Riders of small quads and mopeds of 50 to 125 cc need a shock absorber that carries their weight over rough tracks and stops the vehicle bouncing. Riders range from a light teenager to a heavy adult, so the owner must be able to set the unit for his weight with a simple hand tool, and the setting must hold by itself. Nobody will open the unit; it is replaced when worn.

It stands nearly upright between the frame above and the suspension arm below. Each end sits between two bracket cheeks 20 mm apart, on a clamped M10 bolt. The cheeks reach 13 mm from the bolt's centre. Mud, stones and hose water reach the unit all year. Vehicle makers want two colours on its springing, blue towards the frame and yellow towards the arm.

The maker is a suspension-parts works. Its coiling machine winds only one diameter along a spring, and it has no equipment for stress-relieving or presetting springs.

| Need | Target or limit |
|---|---|
| Yearly volume | 100,000 |
| Bolt centres, fully extended | 260 ± 2 mm |
| Room round the line between the bolts | 55 mm diameter |
| Travel before the end stop acts | at least 30 mm |
| Spring rate over that travel | 18 to 28 N/mm |
| Setting for rider weight | at least 4 steps, adding at least 200 N of starting force |
| Damping at 0.3 m/s | 350 to 550 N extending; less than half of that compressing |
| Hard landing, along the unit | 2,200 N without damage |
| Swing at each bolt | 12° either way |
| Mass | at most 1.2 kg |
| Outside surfaces | no bare steel |
| Factory cost | at most 12 euros |

# The design

**What the vehicle asks of 260 mm**

The unit has to hold a spring, a damper and an end stop between bolts 260 mm apart. I plan 35 mm of free travel and 7 mm of squeeze in a rubber stop, 42 mm in all. I size for a landing of 2,500 N, above the 2,200 N asked. A fast blow of 2 m/s should raise about 80 bar in the damper, an estimate still to be tested.

**Damper: where the rod's oil goes**

1. **Twin-tube, rod upward.** The 9.94 mm rod displaces 78 mm² × 42 mm = 3.3 ml, and that oil needs somewhere to go. A single tube with a gas chamber would fit: in a 27 mm bore its floating piston would move only 6 mm. But the outer tube would then need a honed bore, and I want to weld spring supports onto that tube. It also needs charging with gas. With two tubes the honed bore is inside, safe from welds and stones, and the unit stands upright as this layout needs.

2. **Cylinder 20 mm bore, 22 mm outside, in a tube of 30 × 1.5 mm.** At 80 bar the hoop stress is 8 MPa × 10 / 1 = 80 MPa. The tight spigots, 0.02 mm oversize, add about 210 MPa at the ends. The sum of 290 MPa stays below the 355 MPa yield of S355 only up to about 0.026 mm, so the tolerances of these fits have yet to be set to hold that. The space between the tubes holds about 24 ml, of which 8.6 ml is air, so the rod's 3.3 ml raises the air to about 8.6 / 5.3 = 1.6 times its starting pressure.

3. **Separate valves for each direction.** On compression a check disc lifts 0.6 mm off three 2.8 mm ports in the piston, and the foot valve does the damping. On extension the disc shuts and oil must bend three 0.2 mm shims off three 2.5 mm ports. A notch in each valve passes slow flow. The foot valve's own disc lifts 1 mm to refill the cylinder.

4. **Seal kept away from damping pressure.** Oil that creeps through the guide bush reaches a chamber below the seal and drains through a 1.5 mm hole to the reservoir.

5. **A rolled lip closes the tube.** The mouth is bored to 28 mm, leaving a 1 mm wall, too thin for a threaded cap. Rolled in to 24 mm, that wall holds a 27.8 mm washer, which clamps guide, cylinder and foot valve onto the base cap. Since nobody opens the unit, this costs the owner nothing.

**Springs: two colours and one coil diameter**

6. **Two springs in series.** One spring with 7.25 working turns would give the same rate and cost less, but it would need masking to take two colours. Two springs each go through powder coating in one colour. The spacer between them also guides them on the tube at the joint. I accept the price of the spacer and of two more ground ends.

7. **6 mm wire, 49 mm outside.** With a mean diameter of 43 mm and G = 81,000 MPa, the rate is 81,000 × 6⁴ / (8 × 43³ × n) = 165/n N/mm. The short spring (2.5 turns) gives 66, the long one (4.75 turns) 35, and together they give 23 N/mm. At full stroke on the hardest setting the force is about 1,410 N and the corrected shear stress about 860 MPa. Wire of 5.5 mm would raise that to about 1,100 MPa.

8. **Seats 48 mm wide.** The end turns cannot be wound inward, so the seats must carry end turns of the full diameter.

**Setting the rider's weight**

9. **A stepped cam, not a threaded collar.** A 1.5 mm pitch thread cuts 0.9 mm into the 1.5 mm tube wall, takes eight turns for 12 mm and needs a lock ring. The cam lifts the same 12 mm in 120°, in five notches 3 mm apart, and the springs hold it. Its two ramps rest on two welded lugs. At 1,410 N each lug carries 705 N on two 5 mm weld nuggets: 705 / 39 = 18 MPa. Six notches in the collar's flange take a hook spanner. Past the fifth notch the collar's wall reaches 8 mm below the notch's top and stops against the lug. With one more slope there, the collar could be turned on and would drop back to the first notch with more than 440 N behind it, which can crush a finger or jerk the spanner. A pull of 20 Nm puts 20,000 / (2 × 16.2) = 617 N on each stop, or 617 / (7 × 2) = 44 MPa in shear.

**Ends of travel and pivots**

10. **Rubber in, urethane out.** The 21.5 mm bump stop meets the closing washer after 35 mm and gives a third of its length. At full extension a urethane buffer meets the guide and holds the preload: 180 N in the first notch, about 440 N in the fifth.

11. **Rubber bushes on steel sleeves.** The 20 mm sleeves are clamped between the cheeks; the 18 mm eyes clear them by 1 mm each side. The rubber twists, so there is no sliding joint for mud to wear.

**Making 100,000 a year**

- *Piston, foot body, guide, stop washer:* sintered steel. The cost aim decides this, since their ports and channels come out of the press. Ports must run along the axis; only fits, grooves and the guide's cross hole are cut afterwards.
- *Base cap and foot pin:* cold-headed C10C, with no undercuts.
- *Seats and collar:* drawn DC01 sheet; the cam is pierced after drawing.
- *Lugs:* stamped S235, with projections for welding.
- *Upper eye:* forged C45, with draft from a middle parting.
- *Rod:* C45, turned, induction-hardened, ground and hard-chromed.
- *Outer tube, lower eye, cylinder, sleeves, spacer:* cut from tube and turned.
- *Discs, shims, flat washers:* blanked from strip.
- *Main springs:* coiled, ground and powder-coated. Stress relief, shot-peening and presetting must be arranged too; the first and last go outside the works. The two small valve springs are coiled too.
- *Rubber and plastic pieces:* moulded.
- *Bought:* rod seal, guide bush, O-ring, jam nut, piston nut, backing washer.

**Order of assembly**

1. Weld the cap and lugs to the tube and the lower eye to the cap; leak-test it, cap the last 5 mm of the mouth and chrome the rest.
2. Rivet the foot valve, press it into the cylinder, drop both into the tube and meter in about 44 ml of oil.
3. Slide the guide, with bush, seal and O-ring, onto the rod from the piston end, so that the seal never crosses the M10 thread. Add buffer, valves and piston; tighten the nut to 5 Nm.
4. Lower the rod in, press the guide home, add the washer and roll the lip. Degrease the band left free of chrome, paint it clear of the rod and let it dry.
5. Grease the cam. Add collar, lower seat, short spring, spacer, bump stop, jam nut and long spring.
6. Compress the springs, fit the upper seat, screw on the eye with thread locker and tighten the jam nut to 20 Nm. Then push the bump stop up over the nut.
7. Press in the bushes with their sleeves.

**Check against the brief**

| Target | Verdict |
|---|---|
| 100,000 a year | Processes chosen for it; output to be tested |
| Bolt centres | Met: 260 mm, 260.5 mm in the fifth notch |
| Bolts and cheeks | Met: 10.2 mm bores, 20 mm sleeves; the cap starts 15 mm from the bolt's centre |
| 55 mm room | Met: 49 mm over the springs, plus their coating |
| Travel | Met: 35 mm |
| Rate | Met by calculation: 23 N/mm |
| Rider setting | Met by calculation: 5 steps, 260 N |
| Damping | To be tested: estimated 440 N and 170 N |
| Landing | To be tested, including the lower eye's welds, which are not yet sized and must be before release |
| 12° swing | To be tested |
| Two colours | Met: long spring blue at the frame, short one yellow at the arm |
| Mud, stones, hose water | Not shown: the seal's wiper, the rod and the coatings need a mud, stone and spray test |
| Mass | Met: about 1.0 kg |
| No bare steel | Met: plated, painted or zinced. Rolling stretches the lip's skin by 0.5 / 1.0 = 50%, and chrome cracks below 1%, so the lip is kept free of chrome and painted after rolling |
| Cost | Not costed, which must be done against the 12 euros before tooling is ordered; sintering, cold heading and the rolled lip serve it, the second spring and the lip's capping and painting do not |

**Weak spots still open**

- A stress of 860 MPa tires the springs if full strokes on the hardest setting are frequent. The short spring is then just under 3 mm from solid. Their fatigue life must be worked out before release; if it falls short, wire and turns must change.
- A 2,500 N landing puts 2,500 / (14 × 17) = 10.5 MPa on the bush rubber at the sleeve, about twice what I would allow for a lasting load. Its life under repeated landings has to be worked out, and a thicker sleeve chosen if it is too short.
- The rebound shims are stiff, so damping rises nearly with the square of speed. The damping test must also run faster than 0.3 m/s; if extension is too stiff there, the shims must be thinner.

design.py (build123d, millimetres) builds the pieces and their assembly, and ends with product, the parts list, where each made piece names the folder of its shop programs. Its other words: bodies: what moves as one, the first standing still; joins: how the copies of a body hold; joints: a tree, each at 0 in the pose drawn; after: joints that move first; holds_by: the pair that keeps a setting, or hand, or load; stops: copies that meet at the end of a range; followers: pushed along until they touch; springs: their two ends; order: each copy with the way it comes from, and how far; show: about six seconds of the product at work; stands: false if it is held, hung or bolted down; mounted: what a wall, door or bench holds; flexes: a piece that bends as the hinge; part_of: the larger machine; carries: the load of its use; yearly: how many are made in a year; spec: the ratings, loads, sizes and flows of such a product; turn: leaves its place by turning.

FILE: design.py
"""Twin-tube coil-over shock absorber with two springs in series and a five-step preload cam."""
import math

from build123d import *


# Eyes and bushes
EYE_CENTRES = 260
EYE_D, EYE_BORE, EYE_W, EYE_ROUND = 30, 25, 18, 1
BARREL_D, BARREL_FACE_D = 32, 28.5
NECK_W, NECK_H, NECK_BLEND = 20, 16, 3
BUSH_D, BUSH_W, BUSH_ROUND = 26.2, 17, 1  # as moulded; the eye squeezes its wall by 10%
SLEEVE_D, SLEEVE_BORE, SLEEVE_L, SLEEVE_EDGE = 14, 10.2, 20, 0.25  # takes an M10 bolt, tightened to 40 Nm
LEAD_IN, TAPER = 0.5, 20  # plain chamfers; the angle of those that a seal or a press fit passes

# Body
CAP_D, CAP_H, CAP_R, BEAD_R, BEAD_Z = 31, 9.5, 6, 3.5, 7.5
CAP_T, CAP_BORE, CAP_FILLET, CAP_SPIGOT_D, CAP_SPIGOT_H = 2.5, 24.5, 4.5, 26.9, 3
TUBE_D, TUBE_WALL, TUBE_END_X = 30, 1.5, 170
MOUTH_D, MOUTH_LEAD, LIP_BORE, LIP_T, LIP_R = 28, 0.5, 24, 1, 1.5  # the mouth opens wider than the O-ring
LUG_L, LUG_W, LUG_T, LUG_TIP_X, LUG_ANGLE = 18, 7, 2.5, 74, -80
DIMPLE_D, DIMPLE_DEPTH, DIMPLE_PITCH = 3.5, 0.8, 10

# Preload cam
COLLAR_BORE, COLLAR_T, COLLAR_X, COLLAR_H = 30.4, 2, 54, 30
FLANGE_D, FLANGE_R = 44, 2
HOOK_NOTCHES, HOOK_W, HOOK_DEPTH = 6, 5, 3  # for the hook spanner of a KM6 ring nut
CAM_NOTCHES, CAM_START, CAM_PITCH, CAM_LIFT = 5, -18, 30, 12
CAM_R, CAM_SLOPE, CAM_RUN, CAM_CLEAR = 3.6, 38, 7, 1.2

# Springs and seats. In series the two main springs give 23 N/mm, from a preload of 180 N (440 N in the fifth notch).
# Both are stress-relieved, shot-peened and preset. At full stroke in the fifth notch the short one is 2.9 mm from solid.
SPRING_D, SHORT_TURN = 49, 135
SHORT_SPRING = dict(wire=6, outer=SPRING_D, active=2.5, fitted=48.5, free=51.2)  # 66 N/mm
LONG_SPRING = dict(wire=6, outer=SPRING_D, active=4.75, fitted=91, free=96.2)  # 35 N/mm
CHECK_SPRING = dict(wire=0.7, outer=13, active=3, fitted=6.2, free=9.2)  # opens at 0.7 bar
FOOT_SPRING = dict(wire=0.5, outer=8.5, active=3, fitted=5, free=6.5)  # opens at 0.2 bar
SPACER_D, SPACER_T = 48, 7
SPACER_BORE, SPACER_SPIGOT_D, SPACER_SPIGOT_H = 30.5, 36, 4
SEAT_D, SEAT_SLOPE = 48, 85  # wide enough for end turns of the full diameter
UPPER_SEAT = dict(t=2.5, dish=6, floor=33.5, radius=1.25, hole=10.2)
LOWER_SEAT = dict(t=1, dish=4.5, floor=34.2, radius=1, hole=30.6)

# Rod and bump stop
ROD_D, ROD_UNDER = 10, 0.06  # room for the chrome and the running fit
ROD_PITCH, ROD_THREAD_L, ROD_IN_EYE = 1.25, 22, 11.5  # M10 x 1.25
EYE_DRILL_D, EYE_DRILL_L, EYE_DRILL_POINT, EYE_TAP_L = 8.75, 15.5, 140, 13.5  # blind, 2.4 short of the bush
STUD_D, STUD_PITCH, STUD_L, STUD_THREAD_L = 6, 1, 31.5, 11  # M6, its nut tightened to 5 Nm
BUMP_D, BUMP_NOSE_D, BUMP_L, BUMP_TAPER_L, BUMP_ROUND = 28, 23, 21.5, 10, 3
BUMP_MOUTH_D, BUMP_MOUTH_L = 15, 4
BUMP_BORE, BUMP_POCKET_D, BUMP_SQUEEZE = 9.2, 19.5, 7
BUFFER_D, BUFFER_BORE, BUFFER_L, BUFFER_DRAFT = 17.5, 10.4, 18.4, 0.6  # urethane of 95 Shore A, about 480 N/mm
BUFFER_SQUEEZE = 0.4  # under the preload; 0.9 in the fifth notch

# Damper, filled with about 44 ml of 5 weight oil under a cushion of air; it works rod upward.
# At 0.3 m/s it gives about 440 N in rebound and 170 N in compression; a blow of 2 m/s raises 80 bar.
CYLINDER_D, CYLINDER_BORE = 22, 20
PRESS, PRESS_LEAD = 0.02, 0.3  # interference of the cylinder's spigots, and the lead-in on each part
PUNCH_FLAT = 0.2  # ends a sintered chamfer or radius
PISTON_D, PISTON_L, PISTON_EDGE, STUD_HOLE = 19.2, 10, 0.3, 6.1
RING_D, RING_BORE, RING_GAP = 19.95, 17.65, 1  # bottomed in its groove it stands 0.35 above the piston
RING_GROOVE_D, RING_W, RING_PLAY = 17.6, 5, 0.3
PORTS, PORT_R, FLOW_PORT_D, REBOUND_PORT_D = 3, 6.2, 2.8, 2.5
INLET_W, INLET_DEPTH, BLEED_W, BLEED_DEPTH = 2, 1.2, 2, 0.5
DISC_D, DISC_T, DISC_PLAY = 17, 0.4, 0.2
REBOUND_STACK, FOOT_STACK, SHIM_T = 3, 4, 0.2
CLAMP_D, CLAMP_T, STOP_D, STOP_T, STOP_BOSS_D = 8.5, 1, 17.5, 2.5, 11
GUIDE_D, GUIDE_SPIGOT_H, CHAMBER_D, CHAMBER_H = 27.9, 4, 16, 3.5
GROOVE_D, GROOVE_W, GROOVE_LAND, POCKET_H = 25.6, 2.1, 1.5, 7.3  # the seal's pocket is to DIN 3760
FLUTE_W, FLUTE_DEPTH, FLUTE_L, DRAIN_D = 3, 1, 10, 1.5
WASHER_D, WASHER_HOLE, WASHER_T = 27.8, 13, 2
FOOT_D, SKIRT_BORE, SKIRT_H, FOOT_FLANGE_H, FOOT_SPIGOT_H = 23.2, 18, 4.5, 3.5, 3.5
REFILL_PORT_D, REFILL_W, REFILL_DEPTH, RELIEF_PORT_D = 3.5, 3, 2, 2.5
FOOT_BLEED_W, FOOT_BLEED_DEPTH, FOOT_LIFT, FOOT_WASHER_D = 1, 0.2, 1, 7
PIN_D, PIN_HOLE, PIN_GUIDE_D, PIN_STOP_D = 4, 4.1, 5, 7
PIN_HEAD_D, PIN_HEAD_H, RIVET_D, RIVET_H = 10, 1.5, 6, 1.5

# Bought parts
GUIDE_BUSH_D, GUIDE_BUSH_OVER, GUIDE_BUSH_L, GUIDE_BUSH_SUNK = 12, 0.06, 10, 0.5  # sunk clear of the rebound buffer
SEAL_D, SEAL_OVER, SEAL_W, SEAL_LIP_D = 20, 0.25, 7, 9.2  # its rubber jacket is sold oversize
O_RING_BORE, O_RING_CORD = 25, 1.5  # squeezed 20%
JAM_NUT_AF, JAM_NUT_H = 16, 5  # tightened to 20 Nm
PISTON_NUT_AF, PISTON_NUT_H, PISTON_NUT_HEX_H = 10, 7, 5.2
BACKING_D, BACKING_HOLE, BACKING_T = 12, 6.4, 1.6

# Places along the axis, from the lower eye's centre
AXIS_Z = SPRING_D / 2
CAP_X = EYE_D / 2
TUBE_X = CAP_X + CAP_H
FOOT_X = CAP_X + CAP_T
CYLINDER_X = FOOT_X + SKIRT_H + FOOT_FLANGE_H
FOOT_SEAT_X = CYLINDER_X + FOOT_SPIGOT_H
WASHER_X = TUBE_END_X - LIP_T - WASHER_T
GUIDE_H = GUIDE_BUSH_SUNK + GUIDE_BUSH_L + CHAMBER_H + POCKET_H
GUIDE_X = WASHER_X - GUIDE_H
SHOULDER_X = GUIDE_X - BUFFER_L + BUFFER_SQUEEZE
DISC_X = SHOULDER_X - STOP_T - CHECK_SPRING["fitted"] - DISC_T
PISTON_X = DISC_X - PISTON_L
NUT_X = PISTON_X - REBOUND_STACK * SHIM_T - CLAMP_T - BACKING_T
SHORT_X = COLLAR_X + COLLAR_H + LOWER_SEAT["t"]
SPACER_X = SHORT_X + SHORT_SPRING["fitted"]
LONG_X = SPACER_X + SPACER_T
SEAT_X = LONG_X + LONG_SPRING["fitted"]
SEAT_FLOOR_X = SEAT_X - UPPER_SEAT["dish"]
NECK_X = SEAT_FLOOR_X + UPPER_SEAT["t"]
BUMP_X = SEAT_FLOOR_X - BUMP_L

TUBE_L = TUBE_END_X - TUBE_X
MOUTH_Z = GUIDE_X + GUIDE_SPIGOT_H / 2 - TUBE_X
PIN_GRIP = FOOT_SPIGOT_H + FOOT_FLANGE_H + FOOT_STACK * SHIM_T + CLAMP_T
CYLINDER_L = GUIDE_X + GUIDE_SPIGOT_H - CYLINDER_X
NECK_L = EYE_CENTRES - NECK_X
ROD_L = NECK_X + ROD_IN_EYE - SHOULDER_X
DRAIN_Z = GUIDE_H - POCKET_H - CHAMBER_H / 2
GROOVE_Z = GUIDE_H - GROOVE_LAND - GROOVE_W / 2
CHECK_LIFT = CLAMP_T - DISC_T
STOP_BOSS_H = CHECK_SPRING["fitted"] - CHECK_LIFT
RUN = 1 / math.tan(math.radians(TAPER))  # length of a lead-in for each mm of its depth
STROKE = BUMP_X - WASHER_X - WASHER_T
SPACER_SHARE = SHORT_SPRING["active"] / (SHORT_SPRING["active"] + LONG_SPRING["active"])
CAM_TURN, CAM_STEP = (CAM_NOTCHES - 1) * CAM_PITCH, CAM_LIFT / (CAM_NOTCHES - 1)

UP = (Align.CENTER, Align.CENTER, Align.MIN)
DOWN = (Align.CENTER, Align.CENTER, Align.MAX)
OUTWARD = (Align.MIN, Align.CENTER)


def rims(part, d):
    """The circular edges of diameter d."""
    return part.edges().filter_by(GeomType.CIRCLE).filter_by(lambda e: abs(2 * e.radius - d) < 1e-3)


def lead_in(d, depth, z, way, inside=False):
    """The ring that a lead-in takes off diameter d at the end z, which faces up (way 1) or down (-1)."""
    r = d / 2
    with BuildPart() as cut:
        with BuildSketch(Plane.XZ):
            Polygon((r, z), (r + depth if inside else r - depth, z), (r, z - way * depth * RUN), align=None)
        revolve(axis=Axis.Z)
    return cut.part


def ring(d, bore, h):
    with BuildPart() as part:
        with BuildSketch():
            Circle(d / 2)
            Circle(bore / 2, mode=Mode.SUBTRACT)
        extrude(amount=h)
    return part.part


def spring_room(spring):
    """The room that a small compression spring takes as fitted."""
    return ring(spring["outer"], spring["outer"] - 2 * spring["wire"], spring["fitted"])


def coil(spring):
    """A right-hand compression spring as fitted, with a closed and ground turn at each end."""
    wire, active, length = spring["wire"], spring["active"], spring["fitted"]
    r, closed = (spring["outer"] - wire) / 2, 1.02 * wire
    rise = length - 2 * closed
    with BuildPart() as part:
        with BuildLine():
            end_turn = Helix(closed, closed, r)
            Helix(rise / active, rise, r, center=(0, 0, closed))
            add(Pos(Z=closed + rise) * Rot(Z=360 * active) * end_turn)
        with BuildSketch(Plane.XZ):
            with Locations((r, 0)):
                Circle(wire / 2)
        sweep(is_frenet=True)
        split(bisect_by=Plane.XY)
        split(bisect_by=Plane.XY.offset(length), keep=Keep.BOTTOM)
    return part.part


def make_lower_eye():
    with BuildPart() as eye:  # the two weld beads to the cap are not drawn
        Cylinder(EYE_D / 2, EYE_W)
        Hole(EYE_BORE / 2)
        fillet(rims(eye, EYE_D), EYE_ROUND)
        chamfer(rims(eye, EYE_BORE), LEAD_IN)
    return eye.part


def cap_section():
    """A dome, a shoulder for the tube, and a spigot that centres the tube and backs the weld."""
    top = CAP_H + CAP_SPIGOT_H
    with BuildSketch() as section:
        with Locations((CAP_D / 2 - BEAD_R, BEAD_Z)):
            Circle(BEAD_R)  # the shoulder is drawn with the weld bead that covers it
        Rectangle(CAP_D, CAP_H, align=Align.MIN, mode=Mode.INTERSECT)
        with Locations((0, top)):
            RectangleRounded(CAP_SPIGOT_D, 2 * top, CAP_R)
            RectangleRounded(CAP_BORE, 2 * (top - CAP_T), CAP_FILLET, mode=Mode.SUBTRACT)
        Rectangle(CAP_D, top, align=Align.MIN, mode=Mode.INTERSECT)
    return section.sketch


def make_base_cap():
    section = cap_section()
    with BuildPart() as cap:
        with BuildSketch(Plane.XZ):
            add(section)
        revolve(axis=Axis.Z)
    return cap.part


def make_outer_tube():
    bore_r, mouth_r, lip_r = TUBE_D / 2 - TUBE_WALL, MOUTH_D / 2, LIP_BORE / 2
    with BuildPart() as tube:
        with BuildSketch(Plane.XZ) as wall:  # rolled over, the mouth's lead-in is the lip's thin edge
            Polygon((bore_r, 0), (TUBE_D / 2, 0), (TUBE_D / 2, TUBE_L), (lip_r + MOUTH_LEAD * RUN, TUBE_L), (lip_r, TUBE_L - MOUTH_LEAD),
                    (lip_r, TUBE_L - LIP_T), (mouth_r, TUBE_L - LIP_T), (mouth_r, MOUTH_Z), (bore_r, MOUTH_Z - 1), align=None)
            fillet(wall.vertices().group_by(Axis.Y)[-1].sort_by(Axis.X)[-1], LIP_R)
        revolve(axis=Axis.Z)
    return tube.part


def make_cam_lug():
    with BuildPart() as lug:
        with BuildSketch():
            SlotOverall(LUG_L, LUG_W)
        extrude(amount=LUG_T)
        with GridLocations(DIMPLE_PITCH, 0, 2, 1):  # projections as stamped; welding sinks the lug onto the tube, on 5 mm nuggets
            Cylinder(DIMPLE_D / 2, DIMPLE_DEPTH, align=DOWN)
            with Locations((0, 0, LUG_T)):
                Hole(DIMPLE_D / 2, DIMPLE_DEPTH)
    return lug.part


def cam_seats():
    """Angle and height of each round seat of one ramp, the deepest first."""
    return [(CAM_START + k * CAM_PITCH, LUG_TIP_X - COLLAR_X - CAM_R - k * CAM_STEP) for k in range(CAM_NOTCHES)]


def cam_outlines():
    """One ramp as seen from +x and from +y, across and along the collar: a slope from each seat to the next, between two stop flanks."""
    r, slope, seats = (COLLAR_BORE + COLLAR_T) / 2, math.radians(CAM_SLOPE), cam_seats()
    middle = CAM_NOTCHES // 2

    def corner(seat, side, across, rise):
        return r * math.sin(math.radians(seat[0] - side) + across / r), seat[1] + rise

    def slopes(side, some):
        return [corner(seat, side, u, CAM_R / math.cos(slope) - u * math.tan(slope)) for seat in some for u in (CAM_R * math.sin(slope), CAM_RUN)]

    first = [corner(seats[0], 0, -CAM_R - CAM_CLEAR, 0), *slopes(0, seats[:middle]), corner(seats[middle], 0, CAM_R / 2, 0)]
    second = [corner(seats[middle], 90, -CAM_R / 2, 0), *slopes(90, seats[middle:-1]), corner(seats[-1], 90, CAM_R + CAM_CLEAR, 0)]
    return [[(edge[-1][0], -2 * CAM_R), *edge[::-1], (edge[0][0], -2 * CAM_R)] for edge in (first, second)]


def make_cam_collar():
    r = COLLAR_BORE / 2
    with BuildPart() as collar:
        with BuildSketch(Plane.XZ) as wall:
            Polygon((r, 0), (r + COLLAR_T, 0), (r + COLLAR_T, COLLAR_H - COLLAR_T), (FLANGE_D / 2, COLLAR_H - COLLAR_T),
                    (FLANGE_D / 2, COLLAR_H), (r, COLLAR_H), align=None)
            fillet(wall.vertices().sort_by_distance((r, COLLAR_H, 0))[0], FLANGE_R + COLLAR_T)
            fillet(wall.vertices().sort_by_distance((r + COLLAR_T, COLLAR_H - COLLAR_T, 0))[0], FLANGE_R)
        revolve(axis=Axis.Z)
        with BuildSketch():  # notches for a hook spanner
            with PolarLocations(FLANGE_D / 2 - HOOK_DEPTH, HOOK_NOTCHES):
                Rectangle(2 * HOOK_DEPTH, HOOK_W, align=OUTWARD)
        extrude(amount=COLLAR_H, mode=Mode.SUBTRACT)
        for half in (0, 180):  # two equal ramps, one for each lug
            for side, outline in zip((0, 90), cam_outlines()):
                with BuildSketch(Plane.YZ.rotated((0, 0, half + side))):
                    Polygon(*outline, align=None)
                extrude(amount=FLANGE_D / 2, mode=Mode.SUBTRACT)
        for angle, z in cam_seats():
            with Locations(Pos(Z=z) * Rot(Z=angle) * Rot(Y=90)):
                Hole(CAM_R)
    return collar.part


def make_short_spring():
    return coil(SHORT_SPRING)


def make_long_spring():
    return coil(LONG_SPRING)  # the end turn keeps the full diameter


def make_spacer():
    with BuildPart() as spacer:
        Cylinder(SPACER_D / 2, SPACER_T)
        Cylinder(SPACER_SPIGOT_D / 2, SPACER_T + 2 * SPACER_SPIGOT_H)
        Hole(SPACER_BORE / 2)
        ends = spacer.edges().filter_by(GeomType.CIRCLE).group_by(Axis.Z)
        chamfer(ends[0] + ends[-1] + rims(spacer, SPACER_D), LEAD_IN)
    return spacer.part


def dished(seat, d, hole):
    """A pressed spring seat: the dish, with its floor on z = 0, centres the spring."""
    t, dish, r, slope = seat["t"], seat["dish"], seat["radius"], math.radians(SEAT_SLOPE)
    foot, shift = seat["floor"] / 2, t * math.tan(slope / 2)
    top = foot + dish / math.tan(slope)
    under, over = [(foot, 0), (top, dish)], [(top - shift, dish + t), (foot - shift, t)]
    with BuildPart() as part:
        with BuildSketch(Plane.XZ) as section:
            Polygon((0, 0), *under, (d / 2, dish), (d / 2, dish + t), *over, (0, t), align=None)
            for corner, radius in zip(under + over, (r + t, r, r + t, r)):
                fillet(section.vertices().sort_by_distance(corner)[0], radius)
        revolve(axis=Axis.Z)
        if hole:
            Hole(hole / 2)
    return part.part


def make_lower_seat():
    return dished(LOWER_SEAT, SEAT_D, LOWER_SEAT["hole"])


def make_upper_seat():
    return dished(UPPER_SEAT, SEAT_D, UPPER_SEAT["hole"])


def eye_forging(stock):
    """The barrel and its oval neck, which points to -x, with stock on the three faces that are milled."""
    bulge = (BARREL_D - BARREL_FACE_D) / 2
    crown_r = (EYE_W ** 2 / 4 + bulge ** 2) / (2 * bulge)
    with BuildPart() as forging:
        with BuildSketch(Plane.XZ):
            with Locations((BARREL_D / 2 - crown_r, 0)):
                Circle(crown_r)
            Rectangle(BARREL_D, 1.5 * EYE_W, align=OUTWARD, mode=Mode.INTERSECT)
        revolve(axis=Axis.Z)
        with BuildSketch(Plane.YZ):
            Ellipse(NECK_W / 2, NECK_H / 2)
        extrude(amount=-NECK_L - stock)
        fillet(forging.edges().filter_by(GeomType.BSPLINE), NECK_BLEND)
        Box(4 * NECK_L, 2 * BARREL_D, EYE_W + 2 * stock, mode=Mode.INTERSECT)
    return forging.part


def make_upper_eye():
    forging = eye_forging(stock=0)
    with BuildPart() as eye:
        add(forging)
        Hole(EYE_BORE / 2)
        chamfer(rims(eye, EYE_BORE), LEAD_IN)
        with BuildSketch(Plane.XY.shift_origin((-NECK_L, 0, 0))):  # blind hole, M10 x 1.25
            r, tip = EYE_DRILL_D / 2, EYE_DRILL_D / 2 / math.tan(math.radians(EYE_DRILL_POINT / 2))
            Polygon((0, 0), (EYE_DRILL_L + tip, 0), (EYE_DRILL_L, r), (EYE_TAP_L, r), (EYE_TAP_L, ROD_D / 2), (0, ROD_D / 2), align=None)
        revolve(axis=Axis.X, mode=Mode.SUBTRACT)
    return eye.part


def make_eye_bush():
    with BuildPart() as bush:
        Cylinder(BUSH_D / 2, BUSH_W)
        Hole(SLEEVE_D / 2)
        fillet(rims(bush, BUSH_D), BUSH_ROUND)
    return bush.part


def make_bolt_sleeve():
    with BuildPart() as sleeve:
        Cylinder(SLEEVE_D / 2, SLEEVE_L)
        Hole(SLEEVE_BORE / 2)
        chamfer(sleeve.edges().filter_by(GeomType.CIRCLE), SLEEVE_EDGE)
    return sleeve.part


def make_piston_rod():
    with BuildPart() as rod:
        Cylinder((ROD_D - ROD_UNDER) / 2, ROD_L - ROD_THREAD_L, align=UP)
        with Locations((0, 0, ROD_L)):
            Cylinder(ROD_D / 2, ROD_THREAD_L, align=DOWN)
        add(lead_in(ROD_D - ROD_UNDER, LEAD_IN, 0, -1), mode=Mode.SUBTRACT)  # seal and bush go on from this end
        Cylinder(STUD_D / 2, STUD_L, align=DOWN)
        ends = rod.edges().filter_by(GeomType.CIRCLE).sort_by(Axis.Z)
        chamfer([ends[0], ends[-1]], 2 * LEAD_IN)
    return rod.part


def make_bump_stop():
    with BuildPart() as bump:
        with BuildSketch(Plane.XZ) as wall:
            Polygon((BUMP_MOUTH_D / 2, 0), (BUMP_NOSE_D / 2, 0), (BUMP_D / 2, BUMP_TAPER_L), (BUMP_D / 2, BUMP_L),
                    (BUMP_POCKET_D / 2, BUMP_L), (BUMP_POCKET_D / 2, BUMP_L - JAM_NUT_H), (BUMP_BORE / 2, BUMP_L - JAM_NUT_H),
                    (BUMP_BORE / 2, BUMP_MOUTH_L), (BUMP_MOUTH_D / 2 - LEAD_IN, BUMP_MOUTH_L), align=None)
            fillet(wall.vertices().group_by(Axis.Y)[0].sort_by(Axis.X)[-1], BUMP_ROUND)
            fillet(wall.vertices().group_by(Axis.Y)[-1] + wall.vertices().group_by(Axis.Y)[0].sort_by(Axis.X)[:1], LEAD_IN)
        revolve(axis=Axis.Z)
    return bump.part


def make_inner_cylinder():
    with BuildPart() as cylinder:
        Cylinder(CYLINDER_D / 2, CYLINDER_L, align=UP)
        Hole(CYLINDER_BORE / 2)
        for z, way in ((0, -1), (CYLINDER_L, 1)):
            add(lead_in(CYLINDER_BORE, PRESS_LEAD, z, way, inside=True), mode=Mode.SUBTRACT)
    return cylinder.part

def piston_compact():
    """The piston as sintered. Each port has an inlet channel on one face and is shut by the disc on the other."""
    with BuildPart() as piston:
        Cylinder(PISTON_D / 2 - PUNCH_FLAT, PISTON_L, align=UP)
        chamfer(piston.edges().filter_by(GeomType.CIRCLE), PISTON_EDGE)
        with Locations((0, 0, PISTON_L / 2)):
            Cylinder(PISTON_D / 2, PISTON_L - 2 * PISTON_EDGE)
        Hole(STUD_HOLE / 2)
        for d, angle, z in ((FLOW_PORT_D, 0, 0), (REBOUND_PORT_D, 180 / PORTS, PISTON_L - INLET_DEPTH)):
            with PolarLocations(PORT_R, PORTS, angle):
                Hole(d / 2)
            with BuildSketch(Plane.XY.offset(z)):
                with PolarLocations(PORT_R, PORTS, angle):
                    Rectangle(PORT_R, INLET_W, align=OUTWARD)
            extrude(amount=INLET_DEPTH, mode=Mode.SUBTRACT)
        with BuildSketch(Plane.XY.offset(PISTON_L)):  # bleed for slow rebound
            with Locations((PORT_R, 0)):
                Rectangle(PORT_R, BLEED_W, align=OUTWARD)
        extrude(amount=-BLEED_DEPTH, mode=Mode.SUBTRACT)
    return piston.part

def make_piston():
    compact = piston_compact()
    with BuildPart() as piston:
        add(compact)
        with BuildSketch(Plane.XY.offset(PISTON_L / 2)):
            Circle(PISTON_D)
            Circle(RING_GROOVE_D / 2, mode=Mode.SUBTRACT)
        extrude(amount=RING_W / 2, both=True, mode=Mode.SUBTRACT)
    return piston.part


def make_piston_ring():
    with BuildPart() as band:
        Cylinder(RING_D / 2, RING_W - RING_PLAY)
        Hole(RING_BORE / 2)
        Box(RING_D, RING_GAP, RING_W, align=(Align.MIN, Align.CENTER, Align.CENTER), mode=Mode.SUBTRACT)
    return band.part


def make_check_disc():
    return ring(DISC_D, CLAMP_D + DISC_PLAY, DISC_T)


def make_rebound_shim():
    return ring(DISC_D, STUD_HOLE, SHIM_T)


def make_clamp_washer():
    return ring(CLAMP_D, STUD_HOLE, CLAMP_T)


def make_check_spring():
    return spring_room(CHECK_SPRING)


def make_stop_washer():
    """The boss centres the check spring and ends the disc's lift; the flange carries the rebound buffer."""
    with BuildPart() as washer:
        Cylinder(STOP_D / 2, STOP_T, align=UP)
        Cylinder(STOP_BOSS_D / 2, STOP_BOSS_H, align=DOWN)
        Hole(STUD_HOLE / 2)
    return washer.part


def make_rebound_buffer():
    with BuildPart() as buffer:
        with BuildSketch():
            Circle(BUFFER_D / 2)
            Circle(BUFFER_BORE / 2, mode=Mode.SUBTRACT)
        extrude(amount=BUFFER_L, taper=BUFFER_DRAFT)
    return buffer.part


def guide_compact(stock):
    """The guide as sintered, with stock on its three fits: spigot for the cylinder, seat for the bush, pocket for the seal."""
    with BuildPart() as guide:
        Cylinder((CYLINDER_BORE + PRESS + stock) / 2, GUIDE_SPIGOT_H, align=UP)
        with Locations((0, 0, GUIDE_SPIGOT_H)):
            Cylinder(GUIDE_D / 2, GUIDE_H - GUIDE_SPIGOT_H, align=UP)
        with Locations((GUIDE_D / 2, 0, GUIDE_SPIGOT_H)):  # a flute down to the reservoir
            Box(2 * FLUTE_DEPTH, FLUTE_W, FLUTE_L, align=UP, mode=Mode.SUBTRACT)
        with Locations((0, 0, GUIDE_H)):
            Hole((SEAL_D - stock) / 2, POCKET_H)
            Hole(CHAMBER_D / 2, POCKET_H + CHAMBER_H)
            Hole((GUIDE_BUSH_D - stock) / 2)
    return guide.part


def make_rod_guide():
    compact = guide_compact(stock=0)
    with BuildPart() as guide:
        add(compact)
        add(lead_in(CYLINDER_BORE + PRESS, PRESS_LEAD, 0, -1), mode=Mode.SUBTRACT)
        add(lead_in(SEAL_D, LEAD_IN, GUIDE_H, 1, inside=True), mode=Mode.SUBTRACT)
        with BuildSketch(Plane.XY.offset(GROOVE_Z)):  # groove for the O-ring
            Circle(GUIDE_D)
            Circle(GROOVE_D / 2, mode=Mode.SUBTRACT)
        extrude(amount=GROOVE_W / 2, both=True, mode=Mode.SUBTRACT)
        with Locations(Location((GUIDE_D / 2, 0, DRAIN_Z), (0, 90, 0))):
            Hole(DRAIN_D / 2, GUIDE_D / 2)  # drains the room under the seal
    return guide.part


def make_closing_washer():
    return ring(WASHER_D, WASHER_HOLE, WASHER_T)


def make_foot_body(stock=0):
    """The skirt centres itself in the cap's corner. The disc above shuts the refill ports, the shims below the relief ports."""
    top, spigot_d = SKIRT_H + FOOT_FLANGE_H + FOOT_SPIGOT_H, CYLINDER_BORE + PRESS + stock
    with BuildPart() as foot:
        Cylinder(CAP_BORE / 2, top, align=UP)
        fillet(foot.edges().sort_by(Axis.Z)[0], CAP_FILLET)
        Cylinder(FOOT_D / 2 - PUNCH_FLAT, SKIRT_H, align=UP, mode=Mode.INTERSECT)
        with Locations((0, 0, SKIRT_H / 2)):
            Cylinder(FOOT_D / 2, SKIRT_H / 2 + FOOT_FLANGE_H, align=UP)
        Cylinder(SKIRT_BORE / 2, SKIRT_H, align=UP, mode=Mode.SUBTRACT)
        with Locations((0, 0, top)):
            Cylinder(spigot_d / 2, FOOT_SPIGOT_H, align=DOWN)
        add(lead_in(spigot_d, PRESS_LEAD + stock / 2, top, 1), mode=Mode.SUBTRACT)
        Hole(PIN_HOLE / 2)
        for d, angle, w, z, depth in ((REFILL_PORT_D, 0, REFILL_W, 0, SKIRT_H + REFILL_DEPTH), (RELIEF_PORT_D, 180 / PORTS, INLET_W, top, -INLET_DEPTH)):
            with PolarLocations(PORT_R, PORTS, angle):
                Hole(d / 2)
            with BuildSketch(Plane.XY.offset(z)):
                with PolarLocations(PORT_R, PORTS, angle):
                    Rectangle(PORT_R, w, align=OUTWARD)
            extrude(amount=depth, mode=Mode.SUBTRACT)
        with BuildSketch(Plane.XY.offset(top)):  # bleed for slow compression
            with Locations((PORT_R, 0)):
                Rectangle(PORT_R, FOOT_BLEED_W, align=OUTWARD)
        extrude(amount=-FOOT_BLEED_DEPTH, mode=Mode.SUBTRACT)
    return foot.part


def make_foot_disc():
    return ring(DISC_D, PIN_GUIDE_D + DISC_PLAY, DISC_T)


def make_foot_shim():
    return ring(DISC_D, PIN_HOLE, SHIM_T)


def make_foot_washer():
    return ring(FOOT_WASHER_D, PIN_HOLE, CLAMP_T)


def make_foot_spring():
    return spring_room(FOOT_SPRING)


def make_foot_pin():
    with BuildPart() as pin:
        Cylinder(PIN_D / 2, PIN_GRIP, align=DOWN)
        for d, h in ((PIN_GUIDE_D, DISC_T + FOOT_LIFT), (PIN_STOP_D, FOOT_SPRING["fitted"] - FOOT_LIFT), (PIN_HEAD_D, PIN_HEAD_H)):
            with BuildSketch(pin.faces().sort_by(Axis.Z)[-1]):
                Circle(d / 2)
            extrude(amount=h)
        with Locations((0, 0, -PIN_GRIP)):
            Cylinder(RIVET_D / 2, RIVET_H, align=DOWN)  # as riveted
    return pin.part


def make_guide_bush():
    with BuildPart() as bush:
        Cylinder((GUIDE_BUSH_D + GUIDE_BUSH_OVER) / 2, GUIDE_BUSH_L, align=UP)
        Hole(ROD_D / 2)
        chamfer(bush.edges().filter_by(GeomType.CIRCLE), 0.2)
    return bush.part


def make_rod_seal():
    r, out, w = SEAL_LIP_D / 2, (SEAL_D + SEAL_OVER) / 2, SEAL_W
    with BuildPart() as seal:  # the wiper is at z = 0, the sprung lip faces the oil
        with BuildSketch(Plane.XZ):
            Polygon((r, 0.2), (r + 1.5, 0), (out, 0), (out, w), (out - 1.2, w), (out - 1.2, 2), (r + 2, 2), (r + 2, w - 0.5),
                    (r + 1.5, w - 0.5), (r, w - 2), (r + 1.2, 1.5), (r, 0.7), align=None)
            with Locations((r + 2.2, w - 2.3)):
                Circle(0.5)
        revolve(axis=Axis.Z)
    return seal.part


def make_o_ring():
    with BuildPart() as o_ring:
        Torus((O_RING_BORE + O_RING_CORD) / 2, O_RING_CORD / 2)
    return o_ring.part


def nut(across_flats, hex_h, h, thread_d):
    with BuildPart() as part:
        with BuildSketch():
            RegularPolygon(across_flats / 2, 6, major_radius=False)
        extrude(amount=hex_h)
        Cylinder(0.47 * across_flats, h, align=UP)
        Hole(thread_d / 2)
    return part.part


def make_backing_washer():
    return ring(BACKING_D, BACKING_HOLE, BACKING_T)


def make_jam_nut():
    return nut(JAM_NUT_AF, JAM_NUT_H, JAM_NUT_H, ROD_D)


def make_piston_nut():
    return nut(PISTON_NUT_AF, PISTON_NUT_HEX_H, PISTON_NUT_H, STUD_D)


def point(x):
    return [x, 0, AXIS_Z]


def at(x, turn=0, way=1):
    """A piece's z along the damper's axis at x, pointing to the upper eye (way 1) or to the lower (-1)."""
    return Pos(*point(x)) * Rot(X=turn) * Rot(Y=90 * way)


if __name__ == "__main__":
    lug, bush, sleeve = make_cam_lug(), make_eye_bush(), make_bolt_sleeve()
    clamp_washer, rebound_shim, foot_shim = make_clamp_washer(), make_rebound_shim(), make_foot_shim()
    eyes = [Pos(*point(x)) for x in (0, EYE_CENTRES)]
    lugs = [at(LUG_TIP_X - LUG_L / 2, LUG_ANGLE + side) * Location((TUBE_D / 2 + DIMPLE_DEPTH, 0, 0), (0, 90, 0)) for side in (0, 180)]
    assembly = Compound(children=[
        at(TUBE_X) * make_outer_tube(),  # Outer tube-1
        at(CAP_X) * make_base_cap(),  # Base cap-1
        eyes[0] * make_lower_eye(),  # Lower eye-1
        *[place * lug for place in lugs],  # Cam lug
        at(COLLAR_X, LUG_ANGLE - CAM_START) * make_cam_collar(),  # Cam collar-1
        at(SHORT_X + LOWER_SEAT["dish"], way=-1) * make_lower_seat(),  # Lower seat-1
        at(SHORT_X, SHORT_TURN) * make_short_spring(),  # Short spring-1
        at(SPACER_X + SPACER_T / 2) * make_spacer(),  # Spacer-1
        at(LONG_X) * make_long_spring(),  # Long spring-1
        at(SEAT_FLOOR_X) * make_upper_seat(),  # Upper seat-1
        eyes[1] * make_upper_eye(),  # Upper eye-1
        *[place * bush for place in eyes],  # Eye bush
        *[place * sleeve for place in eyes],  # Bolt sleeve
        at(SHOULDER_X) * make_piston_rod(),  # Piston rod-1
        at(BUMP_X) * make_bump_stop(),  # Bump stop-1
        at(SEAT_FLOOR_X - JAM_NUT_H) * make_jam_nut(),  # Jam nut-1
        at(CYLINDER_X) * make_inner_cylinder(),  # Inner cylinder-1
        at(SHOULDER_X) * make_rebound_buffer(),  # Rebound buffer-1
        at(SHOULDER_X - STOP_T) * make_stop_washer(),  # Stop washer-1
        at(DISC_X + DISC_T) * make_check_spring(),  # Check spring-1
        *[at(x) * clamp_washer for x in (DISC_X, NUT_X + BACKING_T)],  # Clamp washer
        at(DISC_X) * make_check_disc(),  # Check disc-1
        at(PISTON_X) * make_piston(),  # Piston-1
        at(PISTON_X + PISTON_L / 2) * make_piston_ring(),  # Piston ring-1
        *[at(PISTON_X - k * SHIM_T, way=-1) * rebound_shim for k in range(REBOUND_STACK)],  # Rebound shim
        at(NUT_X) * make_backing_washer(),  # Backing washer-1
        at(NUT_X, way=-1) * make_piston_nut(),  # Piston nut-1
        at(FOOT_X) * make_foot_body(),  # Foot body-1
        *[at(FOOT_X + SKIRT_H - k * SHIM_T, way=-1) * foot_shim for k in range(FOOT_STACK)],  # Foot shim
        at(FOOT_SEAT_X - PIN_GRIP) * make_foot_washer(),  # Foot washer-1
        at(FOOT_SEAT_X) * make_foot_disc(),  # Foot disc-1
        at(FOOT_SEAT_X + DISC_T) * make_foot_spring(),  # Foot spring-1
        at(FOOT_SEAT_X) * make_foot_pin(),  # Foot pin-1
        at(GUIDE_X) * make_rod_guide(),  # Rod guide-1
        at(GUIDE_X + GUIDE_BUSH_SUNK) * make_guide_bush(),  # Guide bush-1
        at(WASHER_X - POCKET_H + SEAL_W, way=-1) * make_rod_seal(),  # Rod seal-1
        at(GUIDE_X + GROOVE_Z) * make_o_ring(),  # O-ring-1
        at(WASHER_X) * make_closing_washer(),  # Closing washer-1
    ])


def made(name, material, finish, **more):
    return {name: {"folder": name.lower().replace(" ", "_").replace("-", "_"), "material": material, "finish": finish, **more}}


def thread(male, d, pitch, start, end):
    return {"male": male, "d": d, "pitch": pitch, "from": start, "to": end}


def put(*copies, way=1, travel=30):
    return {"put": list(copies), "from": [way, 0, 0], "travel": travel}


def bounce(lift):
    return [{"move": {"check valve": CHECK_LIFT}, "seconds": 0.1},
            {"move": {"stroke": -STROKE, "float": -(STROKE + lift) * SPACER_SHARE}, "seconds": 0.7},
            {"move": {"check valve": 0, "foot valve": FOOT_LIFT}, "seconds": 0.1},
            {"move": {"stroke": 0, "float": -lift * SPACER_SHARE}, "seconds": 1.1},
            {"move": {"foot valve": 0}, "seconds": 0.1}]


ALONG = [1, 0, 0]
LUG_WAY = [0, math.sin(math.radians(LUG_ANGLE)), -math.cos(math.radians(LUG_ANGLE))]
FULL_STROKE = STROKE + BUMP_SQUEEZE
TWIST = 15  # of the rubber in each eye, as the arm swings
FLOAT = (FULL_STROKE + CAM_LIFT) * SPACER_SHARE  # the spacer's share of a full stroke in the fifth notch
REBOUND_SHIMS = [f"Rebound shim-{k + 1}" for k in range(REBOUND_STACK)]
FOOT_SHIMS = [f"Foot shim-{k + 1}" for k in range(FOOT_STACK)]

product = {
    "name": "Coil-over shock absorber, 260 mm, two springs",
    "yearly": 100000,
    "pieces": {
        **made("Outer tube", "mild steel S235", "chrome", set=True),  # but for the lip, which is painted after rolling
        **made("Base cap", "cold-heading steel C10C", "chrome"),
        **made("Lower eye", "mild steel S235", "chrome"),
        **made("Cam lug", "mild steel S235", "chrome"),
        **made("Cam collar", "steel DC01", "chrome"),
        **made("Lower seat", "steel DC01", "chrome"),
        **made("Short spring", "spring steel", "#d2a50a paint"),
        **made("Spacer", "aluminium 6061-T6", "#e89a08 anodised aluminium"),
        **made("Long spring", "spring steel", "#1f2f86 paint"),
        **made("Upper seat", "steel DC01", "chrome"),
        **made("Upper eye", "steel C45", "chrome", threads=[thread(False, ROD_D, ROD_PITCH, [-NECK_L, 0, 0], [EYE_TAP_L - NECK_L, 0, 0])]),
        **made("Eye bush", "rubber NR", "black rubber"),
        **made("Bolt sleeve", "steel C45", "#b8a862 zinc steel"),
        **made("Piston rod", "steel C45", "chrome", threads=[
            thread(True, ROD_D, ROD_PITCH, [0, 0, ROD_L], [0, 0, ROD_L - ROD_THREAD_L]),
            thread(True, STUD_D, STUD_PITCH, [0, 0, -STUD_L], [0, 0, STUD_THREAD_L - STUD_L])]),
        **made("Bump stop", "rubber NR", "black rubber"),
        **made("Inner cylinder", "structural steel S355", "steel"),
        **made("Rebound buffer", "TPU", "#d8b878 plastic"),
        **made("Stop washer", "sintered steel", "steel"),
        **made("Clamp washer", "structural steel S355", "steel"),
        **made("Check disc", "spring steel", "steel"),
        **made("Check spring", "spring steel", "steel"),
        **made("Piston", "sintered steel", "steel"),
        **made("Piston ring", "PA6", "white plastic", flexible=True),
        **made("Rebound shim", "spring steel", "steel", flexible=True),
        **made("Foot body", "sintered steel", "steel"),
        **made("Foot disc", "spring steel", "steel"),
        **made("Foot shim", "spring steel", "steel", flexible=True),
        **made("Foot washer", "structural steel S355", "steel"),
        **made("Foot spring", "spring steel", "steel"),
        **made("Foot pin", "cold-heading steel C10C", "steel", set=True),
        **made("Rod guide", "sintered steel", "blackened steel"),
        **made("Closing washer", "mild steel S235", "zinc steel"),
        "Jam nut": {"bought": "thin nut M10 x 1.25, ISO 8675, class 04, zinc plated", "material": "steel", "finish": "zinc steel", "grams": 6,
                    "threads": [thread(False, ROD_D, ROD_PITCH, [0, 0, 0], [0, 0, JAM_NUT_H])]},
        "Piston nut": {"bought": "ISO7040 M6"},
        "Backing washer": {"bought": "ISO7089 M6"},
        "O-ring": {"bought": "ORING 25x1.5", "material": "rubber NBR"},
        "Guide bush": {"bought": "wrapped composite bush 10 x 12 x 10", "material": "mild steel strip with sintered bronze and PTFE lining", "finish": "tin-plated steel", "grams": 2.6},
        "Rod seal": {"bought": "damper rod seal 10 x 20 x 7 with sprung lip and wiper, nbr", "material": "rubber NBR", "finish": "black rubber", "grams": 4},
    },
    "bodies": {
        "body": ["Outer tube-1"],
        "rod": ["Piston rod-1", "Upper eye-1", "Eye bush-2", "Upper seat-1", "Jam nut-1", "Bump stop-1", "Rebound buffer-1",
                "Stop washer-1", "Check spring-1", "Backing washer-1", "Clamp washer-1", "Clamp washer-2", "Piston-1", "Piston ring-1",
                *REBOUND_SHIMS, "Piston nut-1"],
        "collar": ["Cam collar-1", "Lower seat-1"],
        "spacer": ["Spacer-1"],
        "check disc": ["Check disc-1"],
        "foot disc": ["Foot disc-1"],
        "lower sleeve": ["Bolt sleeve-1"],
        "upper sleeve": ["Bolt sleeve-2"],
    },
    "joins": [
        ["Base cap-1", "Outer tube-1", "weld"],  # MIG, all round and oil-tight
        ["Lower eye-1", "Base cap-1", "weld"],  # MIG, a fillet on each side
        ["Cam lug-1", "Outer tube-1", "weld"],  # projection welds
        ["Cam lug-2", "Outer tube-1", "weld"],
        ["Upper eye-1", "Piston rod-1", "glue"],  # thread locker
        ["Eye bush-1", "Bolt sleeve-1", "overmould"],
        ["Eye bush-2", "Bolt sleeve-2", "overmould"],
        ["Eye bush-1", "Lower eye-1", "press"],
        ["Eye bush-2", "Upper eye-1", "press"],
        ["Bump stop-1", "Piston rod-1", "press"],
        ["Piston ring-1", "Piston-1", "snap"],
        ["Foot pin-1", "Foot washer-1", "stake"],  # riveted orbitally; it clamps the shims to the foot body
        ["Foot body-1", "Inner cylinder-1", "press"],
        ["Rod guide-1", "Inner cylinder-1", "press"],
        ["Guide bush-1", "Rod guide-1", "press"],
        ["Rod seal-1", "Rod guide-1", "press"],
        ["Outer tube-1", "Closing washer-1", "stake"],  # the lip is rolled over, and clamps guide, cylinder and foot onto the cap
    ],
    "joints": [
        # At 0 the rebound buffer holds the preload; in the fifth notch it gives 0.5 mm more
        {"name": "stroke", "type": "slide", "on": "body", "moves": "rod", "at": point(GUIDE_X), "axis": ALONG, "range": [-FULL_STROKE, 0], "holds_by": "load"},
        # A flank at each end of the ramp keeps the collar from turning past the first and the fifth notch
        {"name": "preload", "type": "turn-slide", "on": "body", "moves": "collar", "at": point(SHORT_X), "axis": ALONG,
         "range": {"turn": [-CAM_TURN, 0], "slide": [0, CAM_LIFT + 1]}, "holds_by": ["Cam collar-1", "Cam lug-1"]},
        # The spacer floats between the springs and moves along with the rod, by SPACER_SHARE of the way
        {"name": "float", "type": "slide", "on": "collar", "moves": "spacer", "at": point(SPACER_X), "axis": ALONG, "range": [-FLOAT, 0],
         "after": {"stroke": -FULL_STROKE}, "holds_by": "load"},
        # Oil also bends the rebound shims and the foot shims up to 0.07 mm off their ports, which is no joint here
        {"name": "check valve", "type": "slide", "on": "rod", "moves": "check disc", "at": point(DISC_X), "axis": ALONG, "range": [0, CHECK_LIFT]},
        {"name": "foot valve", "type": "slide", "on": "body", "moves": "foot disc", "at": point(FOOT_SEAT_X), "axis": ALONG, "range": [0, FOOT_LIFT]},
        {"name": "lower pivot", "type": "hinge", "on": "body", "moves": "lower sleeve", "at": point(0), "axis": [0, 0, 1], "range": [-TWIST, TWIST], "flexes": "Eye bush-1"},
        {"name": "upper pivot", "type": "hinge", "on": "rod", "moves": "upper sleeve", "at": point(EYE_CENTRES), "axis": [0, 0, 1], "range": [-TWIST, TWIST], "flexes": "Eye bush-2"},
    ],
    "stops": [
        {"joint": "stroke", "at": -FULL_STROKE, "between": ["Bump stop-1", "Closing washer-1"]},
        {"joint": "stroke", "at": 0, "between": ["Rebound buffer-1", "Rod guide-1"]},
        {"joint": "check valve", "at": 0, "between": ["Check disc-1", "Piston-1"]},
        {"joint": "check valve", "at": CHECK_LIFT, "between": ["Check disc-1", "Stop washer-1"]},
        {"joint": "foot valve", "at": 0, "between": ["Foot disc-1", "Foot body-1"]},
        {"joint": "foot valve", "at": FOOT_LIFT, "between": ["Foot disc-1", "Foot pin-1"]},
    ],
    "followers": [{"joint": "preload.slide", "between": ["Cam collar-1", "Cam lug-1"], "toward": -1}],

    "springs": [
        {"copy": "Short spring-1", "from": ["collar", point(SHORT_X)], "to": ["spacer", point(SPACER_X)]},
        {"copy": "Long spring-1", "from": ["spacer", point(LONG_X)], "to": ["rod", point(SEAT_X)]},
        {"copy": "Check spring-1", "from": ["check disc", point(DISC_X + DISC_T)], "to": ["rod", point(SHOULDER_X - STOP_T)]},
        {"copy": "Foot spring-1", "from": ["foot disc", point(FOOT_SEAT_X + DISC_T)], "to": ["body", point(FOOT_SEAT_X + DISC_T + FOOT_SPRING["fitted"])]},
    ],

    "order": [
        {"put": ["Outer tube-1"]},
        put("Base cap-1", way=-1),
        put("Lower eye-1", way=-1),
        {"put": ["Cam lug-1"], "from": LUG_WAY, "travel": 15},
        {"put": ["Cam lug-2"], "from": [-v for v in LUG_WAY], "travel": 15},
        {"group": "cylinder", "steps": [
            {"put": ["Foot washer-1"]}, *map(put, FOOT_SHIMS[::-1]), put("Foot body-1"),
            put("Foot disc-1"), put("Foot spring-1"), put("Foot pin-1"), put("Inner cylinder-1")]},
        put("@cylinder", travel=160),  # then the oil is metered in
        {"group": "rod", "steps": [  # all goes on from the piston's end, so that seal and bush pass no thread of their size
            {"put": ["Piston rod-1"]},
            {"group": "guide", "steps": [{"put": ["Rod guide-1"]}, put("Guide bush-1", way=-1), put("Rod seal-1"), put("O-ring-1")]},
            put("@guide", way=-1, travel=75),
            *[put(copy, way=-1, travel=55) for copy in ("Rebound buffer-1", "Stop washer-1", "Check spring-1", "Clamp washer-1", "Check disc-1")],
            {"group": "piston", "steps": [{"put": ["Piston-1"]}, put("Piston ring-1", travel=12)]},
            *[put(copy, way=-1) for copy in ("@piston", *REBOUND_SHIMS, "Clamp washer-2", "Backing washer-1", "Piston nut-1")]]},
        put("@rod", travel=80),
        put("Closing washer-1", travel=85),
        put("Cam collar-1", travel=190),  # its ramps are greased
        put("Lower seat-1", travel=165),
        put("Short spring-1", travel=165),
        put("Spacer-1", travel=120),
        put("Bump stop-1", travel=45),  # it stays 25 mm further down the rod until the jam nut is tight
        put("Jam nut-1"),
        put("Long spring-1", travel=110),  # a press holds the springs down until the eye is locked
        put("Upper seat-1"),
        put("Upper eye-1"),
        {"group": "lower bush", "steps": [{"put": ["Bolt sleeve-1"]}, {"put": ["Eye bush-1"], "from": [0, 0, 1], "travel": 25}]},
        {"put": ["@lower bush"], "from": [0, 0, 1], "travel": 25},
        {"group": "upper bush", "steps": [{"put": ["Bolt sleeve-2"]}, {"put": ["Eye bush-2"], "from": [0, 0, 1], "travel": 25}]},
        {"put": ["@upper bush"], "from": [0, 0, 1], "travel": 25},
    ],
    "show": [
        *bounce(0),
        {"move": {"preload.turn": -2 * CAM_PITCH, "float": -2 * CAM_STEP * SPACER_SHARE}, "seconds": 1},
        *bounce(2 * CAM_STEP),
        {"move": {"preload.turn": 0, "float": 0}, "seconds": 1},
    ],
    "carries": [{"on": ["Bolt sleeve-2"], "newtons": 1430, "way": [-1, 0, 0]}],
    "spec": {
        "size": [290, 49, 49], "grams": 1000,
        "loads": [{"in": "Inner cylinder-1", "bar": 80}, {"on": "Bolt sleeve-2", "newtons": 2500, "way": [-1, 0, 0]}],  # a hard landing on the bump stop
        "flows": [  # the refill from the reservoir, and the way through the piston
            {"of": "oil", "bar": 2, "in": [COLLAR_X, 0, AXIS_Z + CYLINDER_D / 2 + 1], "out": point(COLLAR_X), "open": {"foot valve": FOOT_LIFT}, "bore": REFILL_PORT_D},
            {"of": "oil", "bar": 80, "in": point(COLLAR_X), "out": [GUIDE_X - 5, 0, AXIS_Z + CYLINDER_BORE / 2 - 1], "open": {"check valve": CHECK_LIFT}, "bore": FLOW_PORT_D}],
    },
    "stands": False,
    "mounted": ["Bolt sleeve-1"],
    "part_of": "suspension of a quad bike",
}
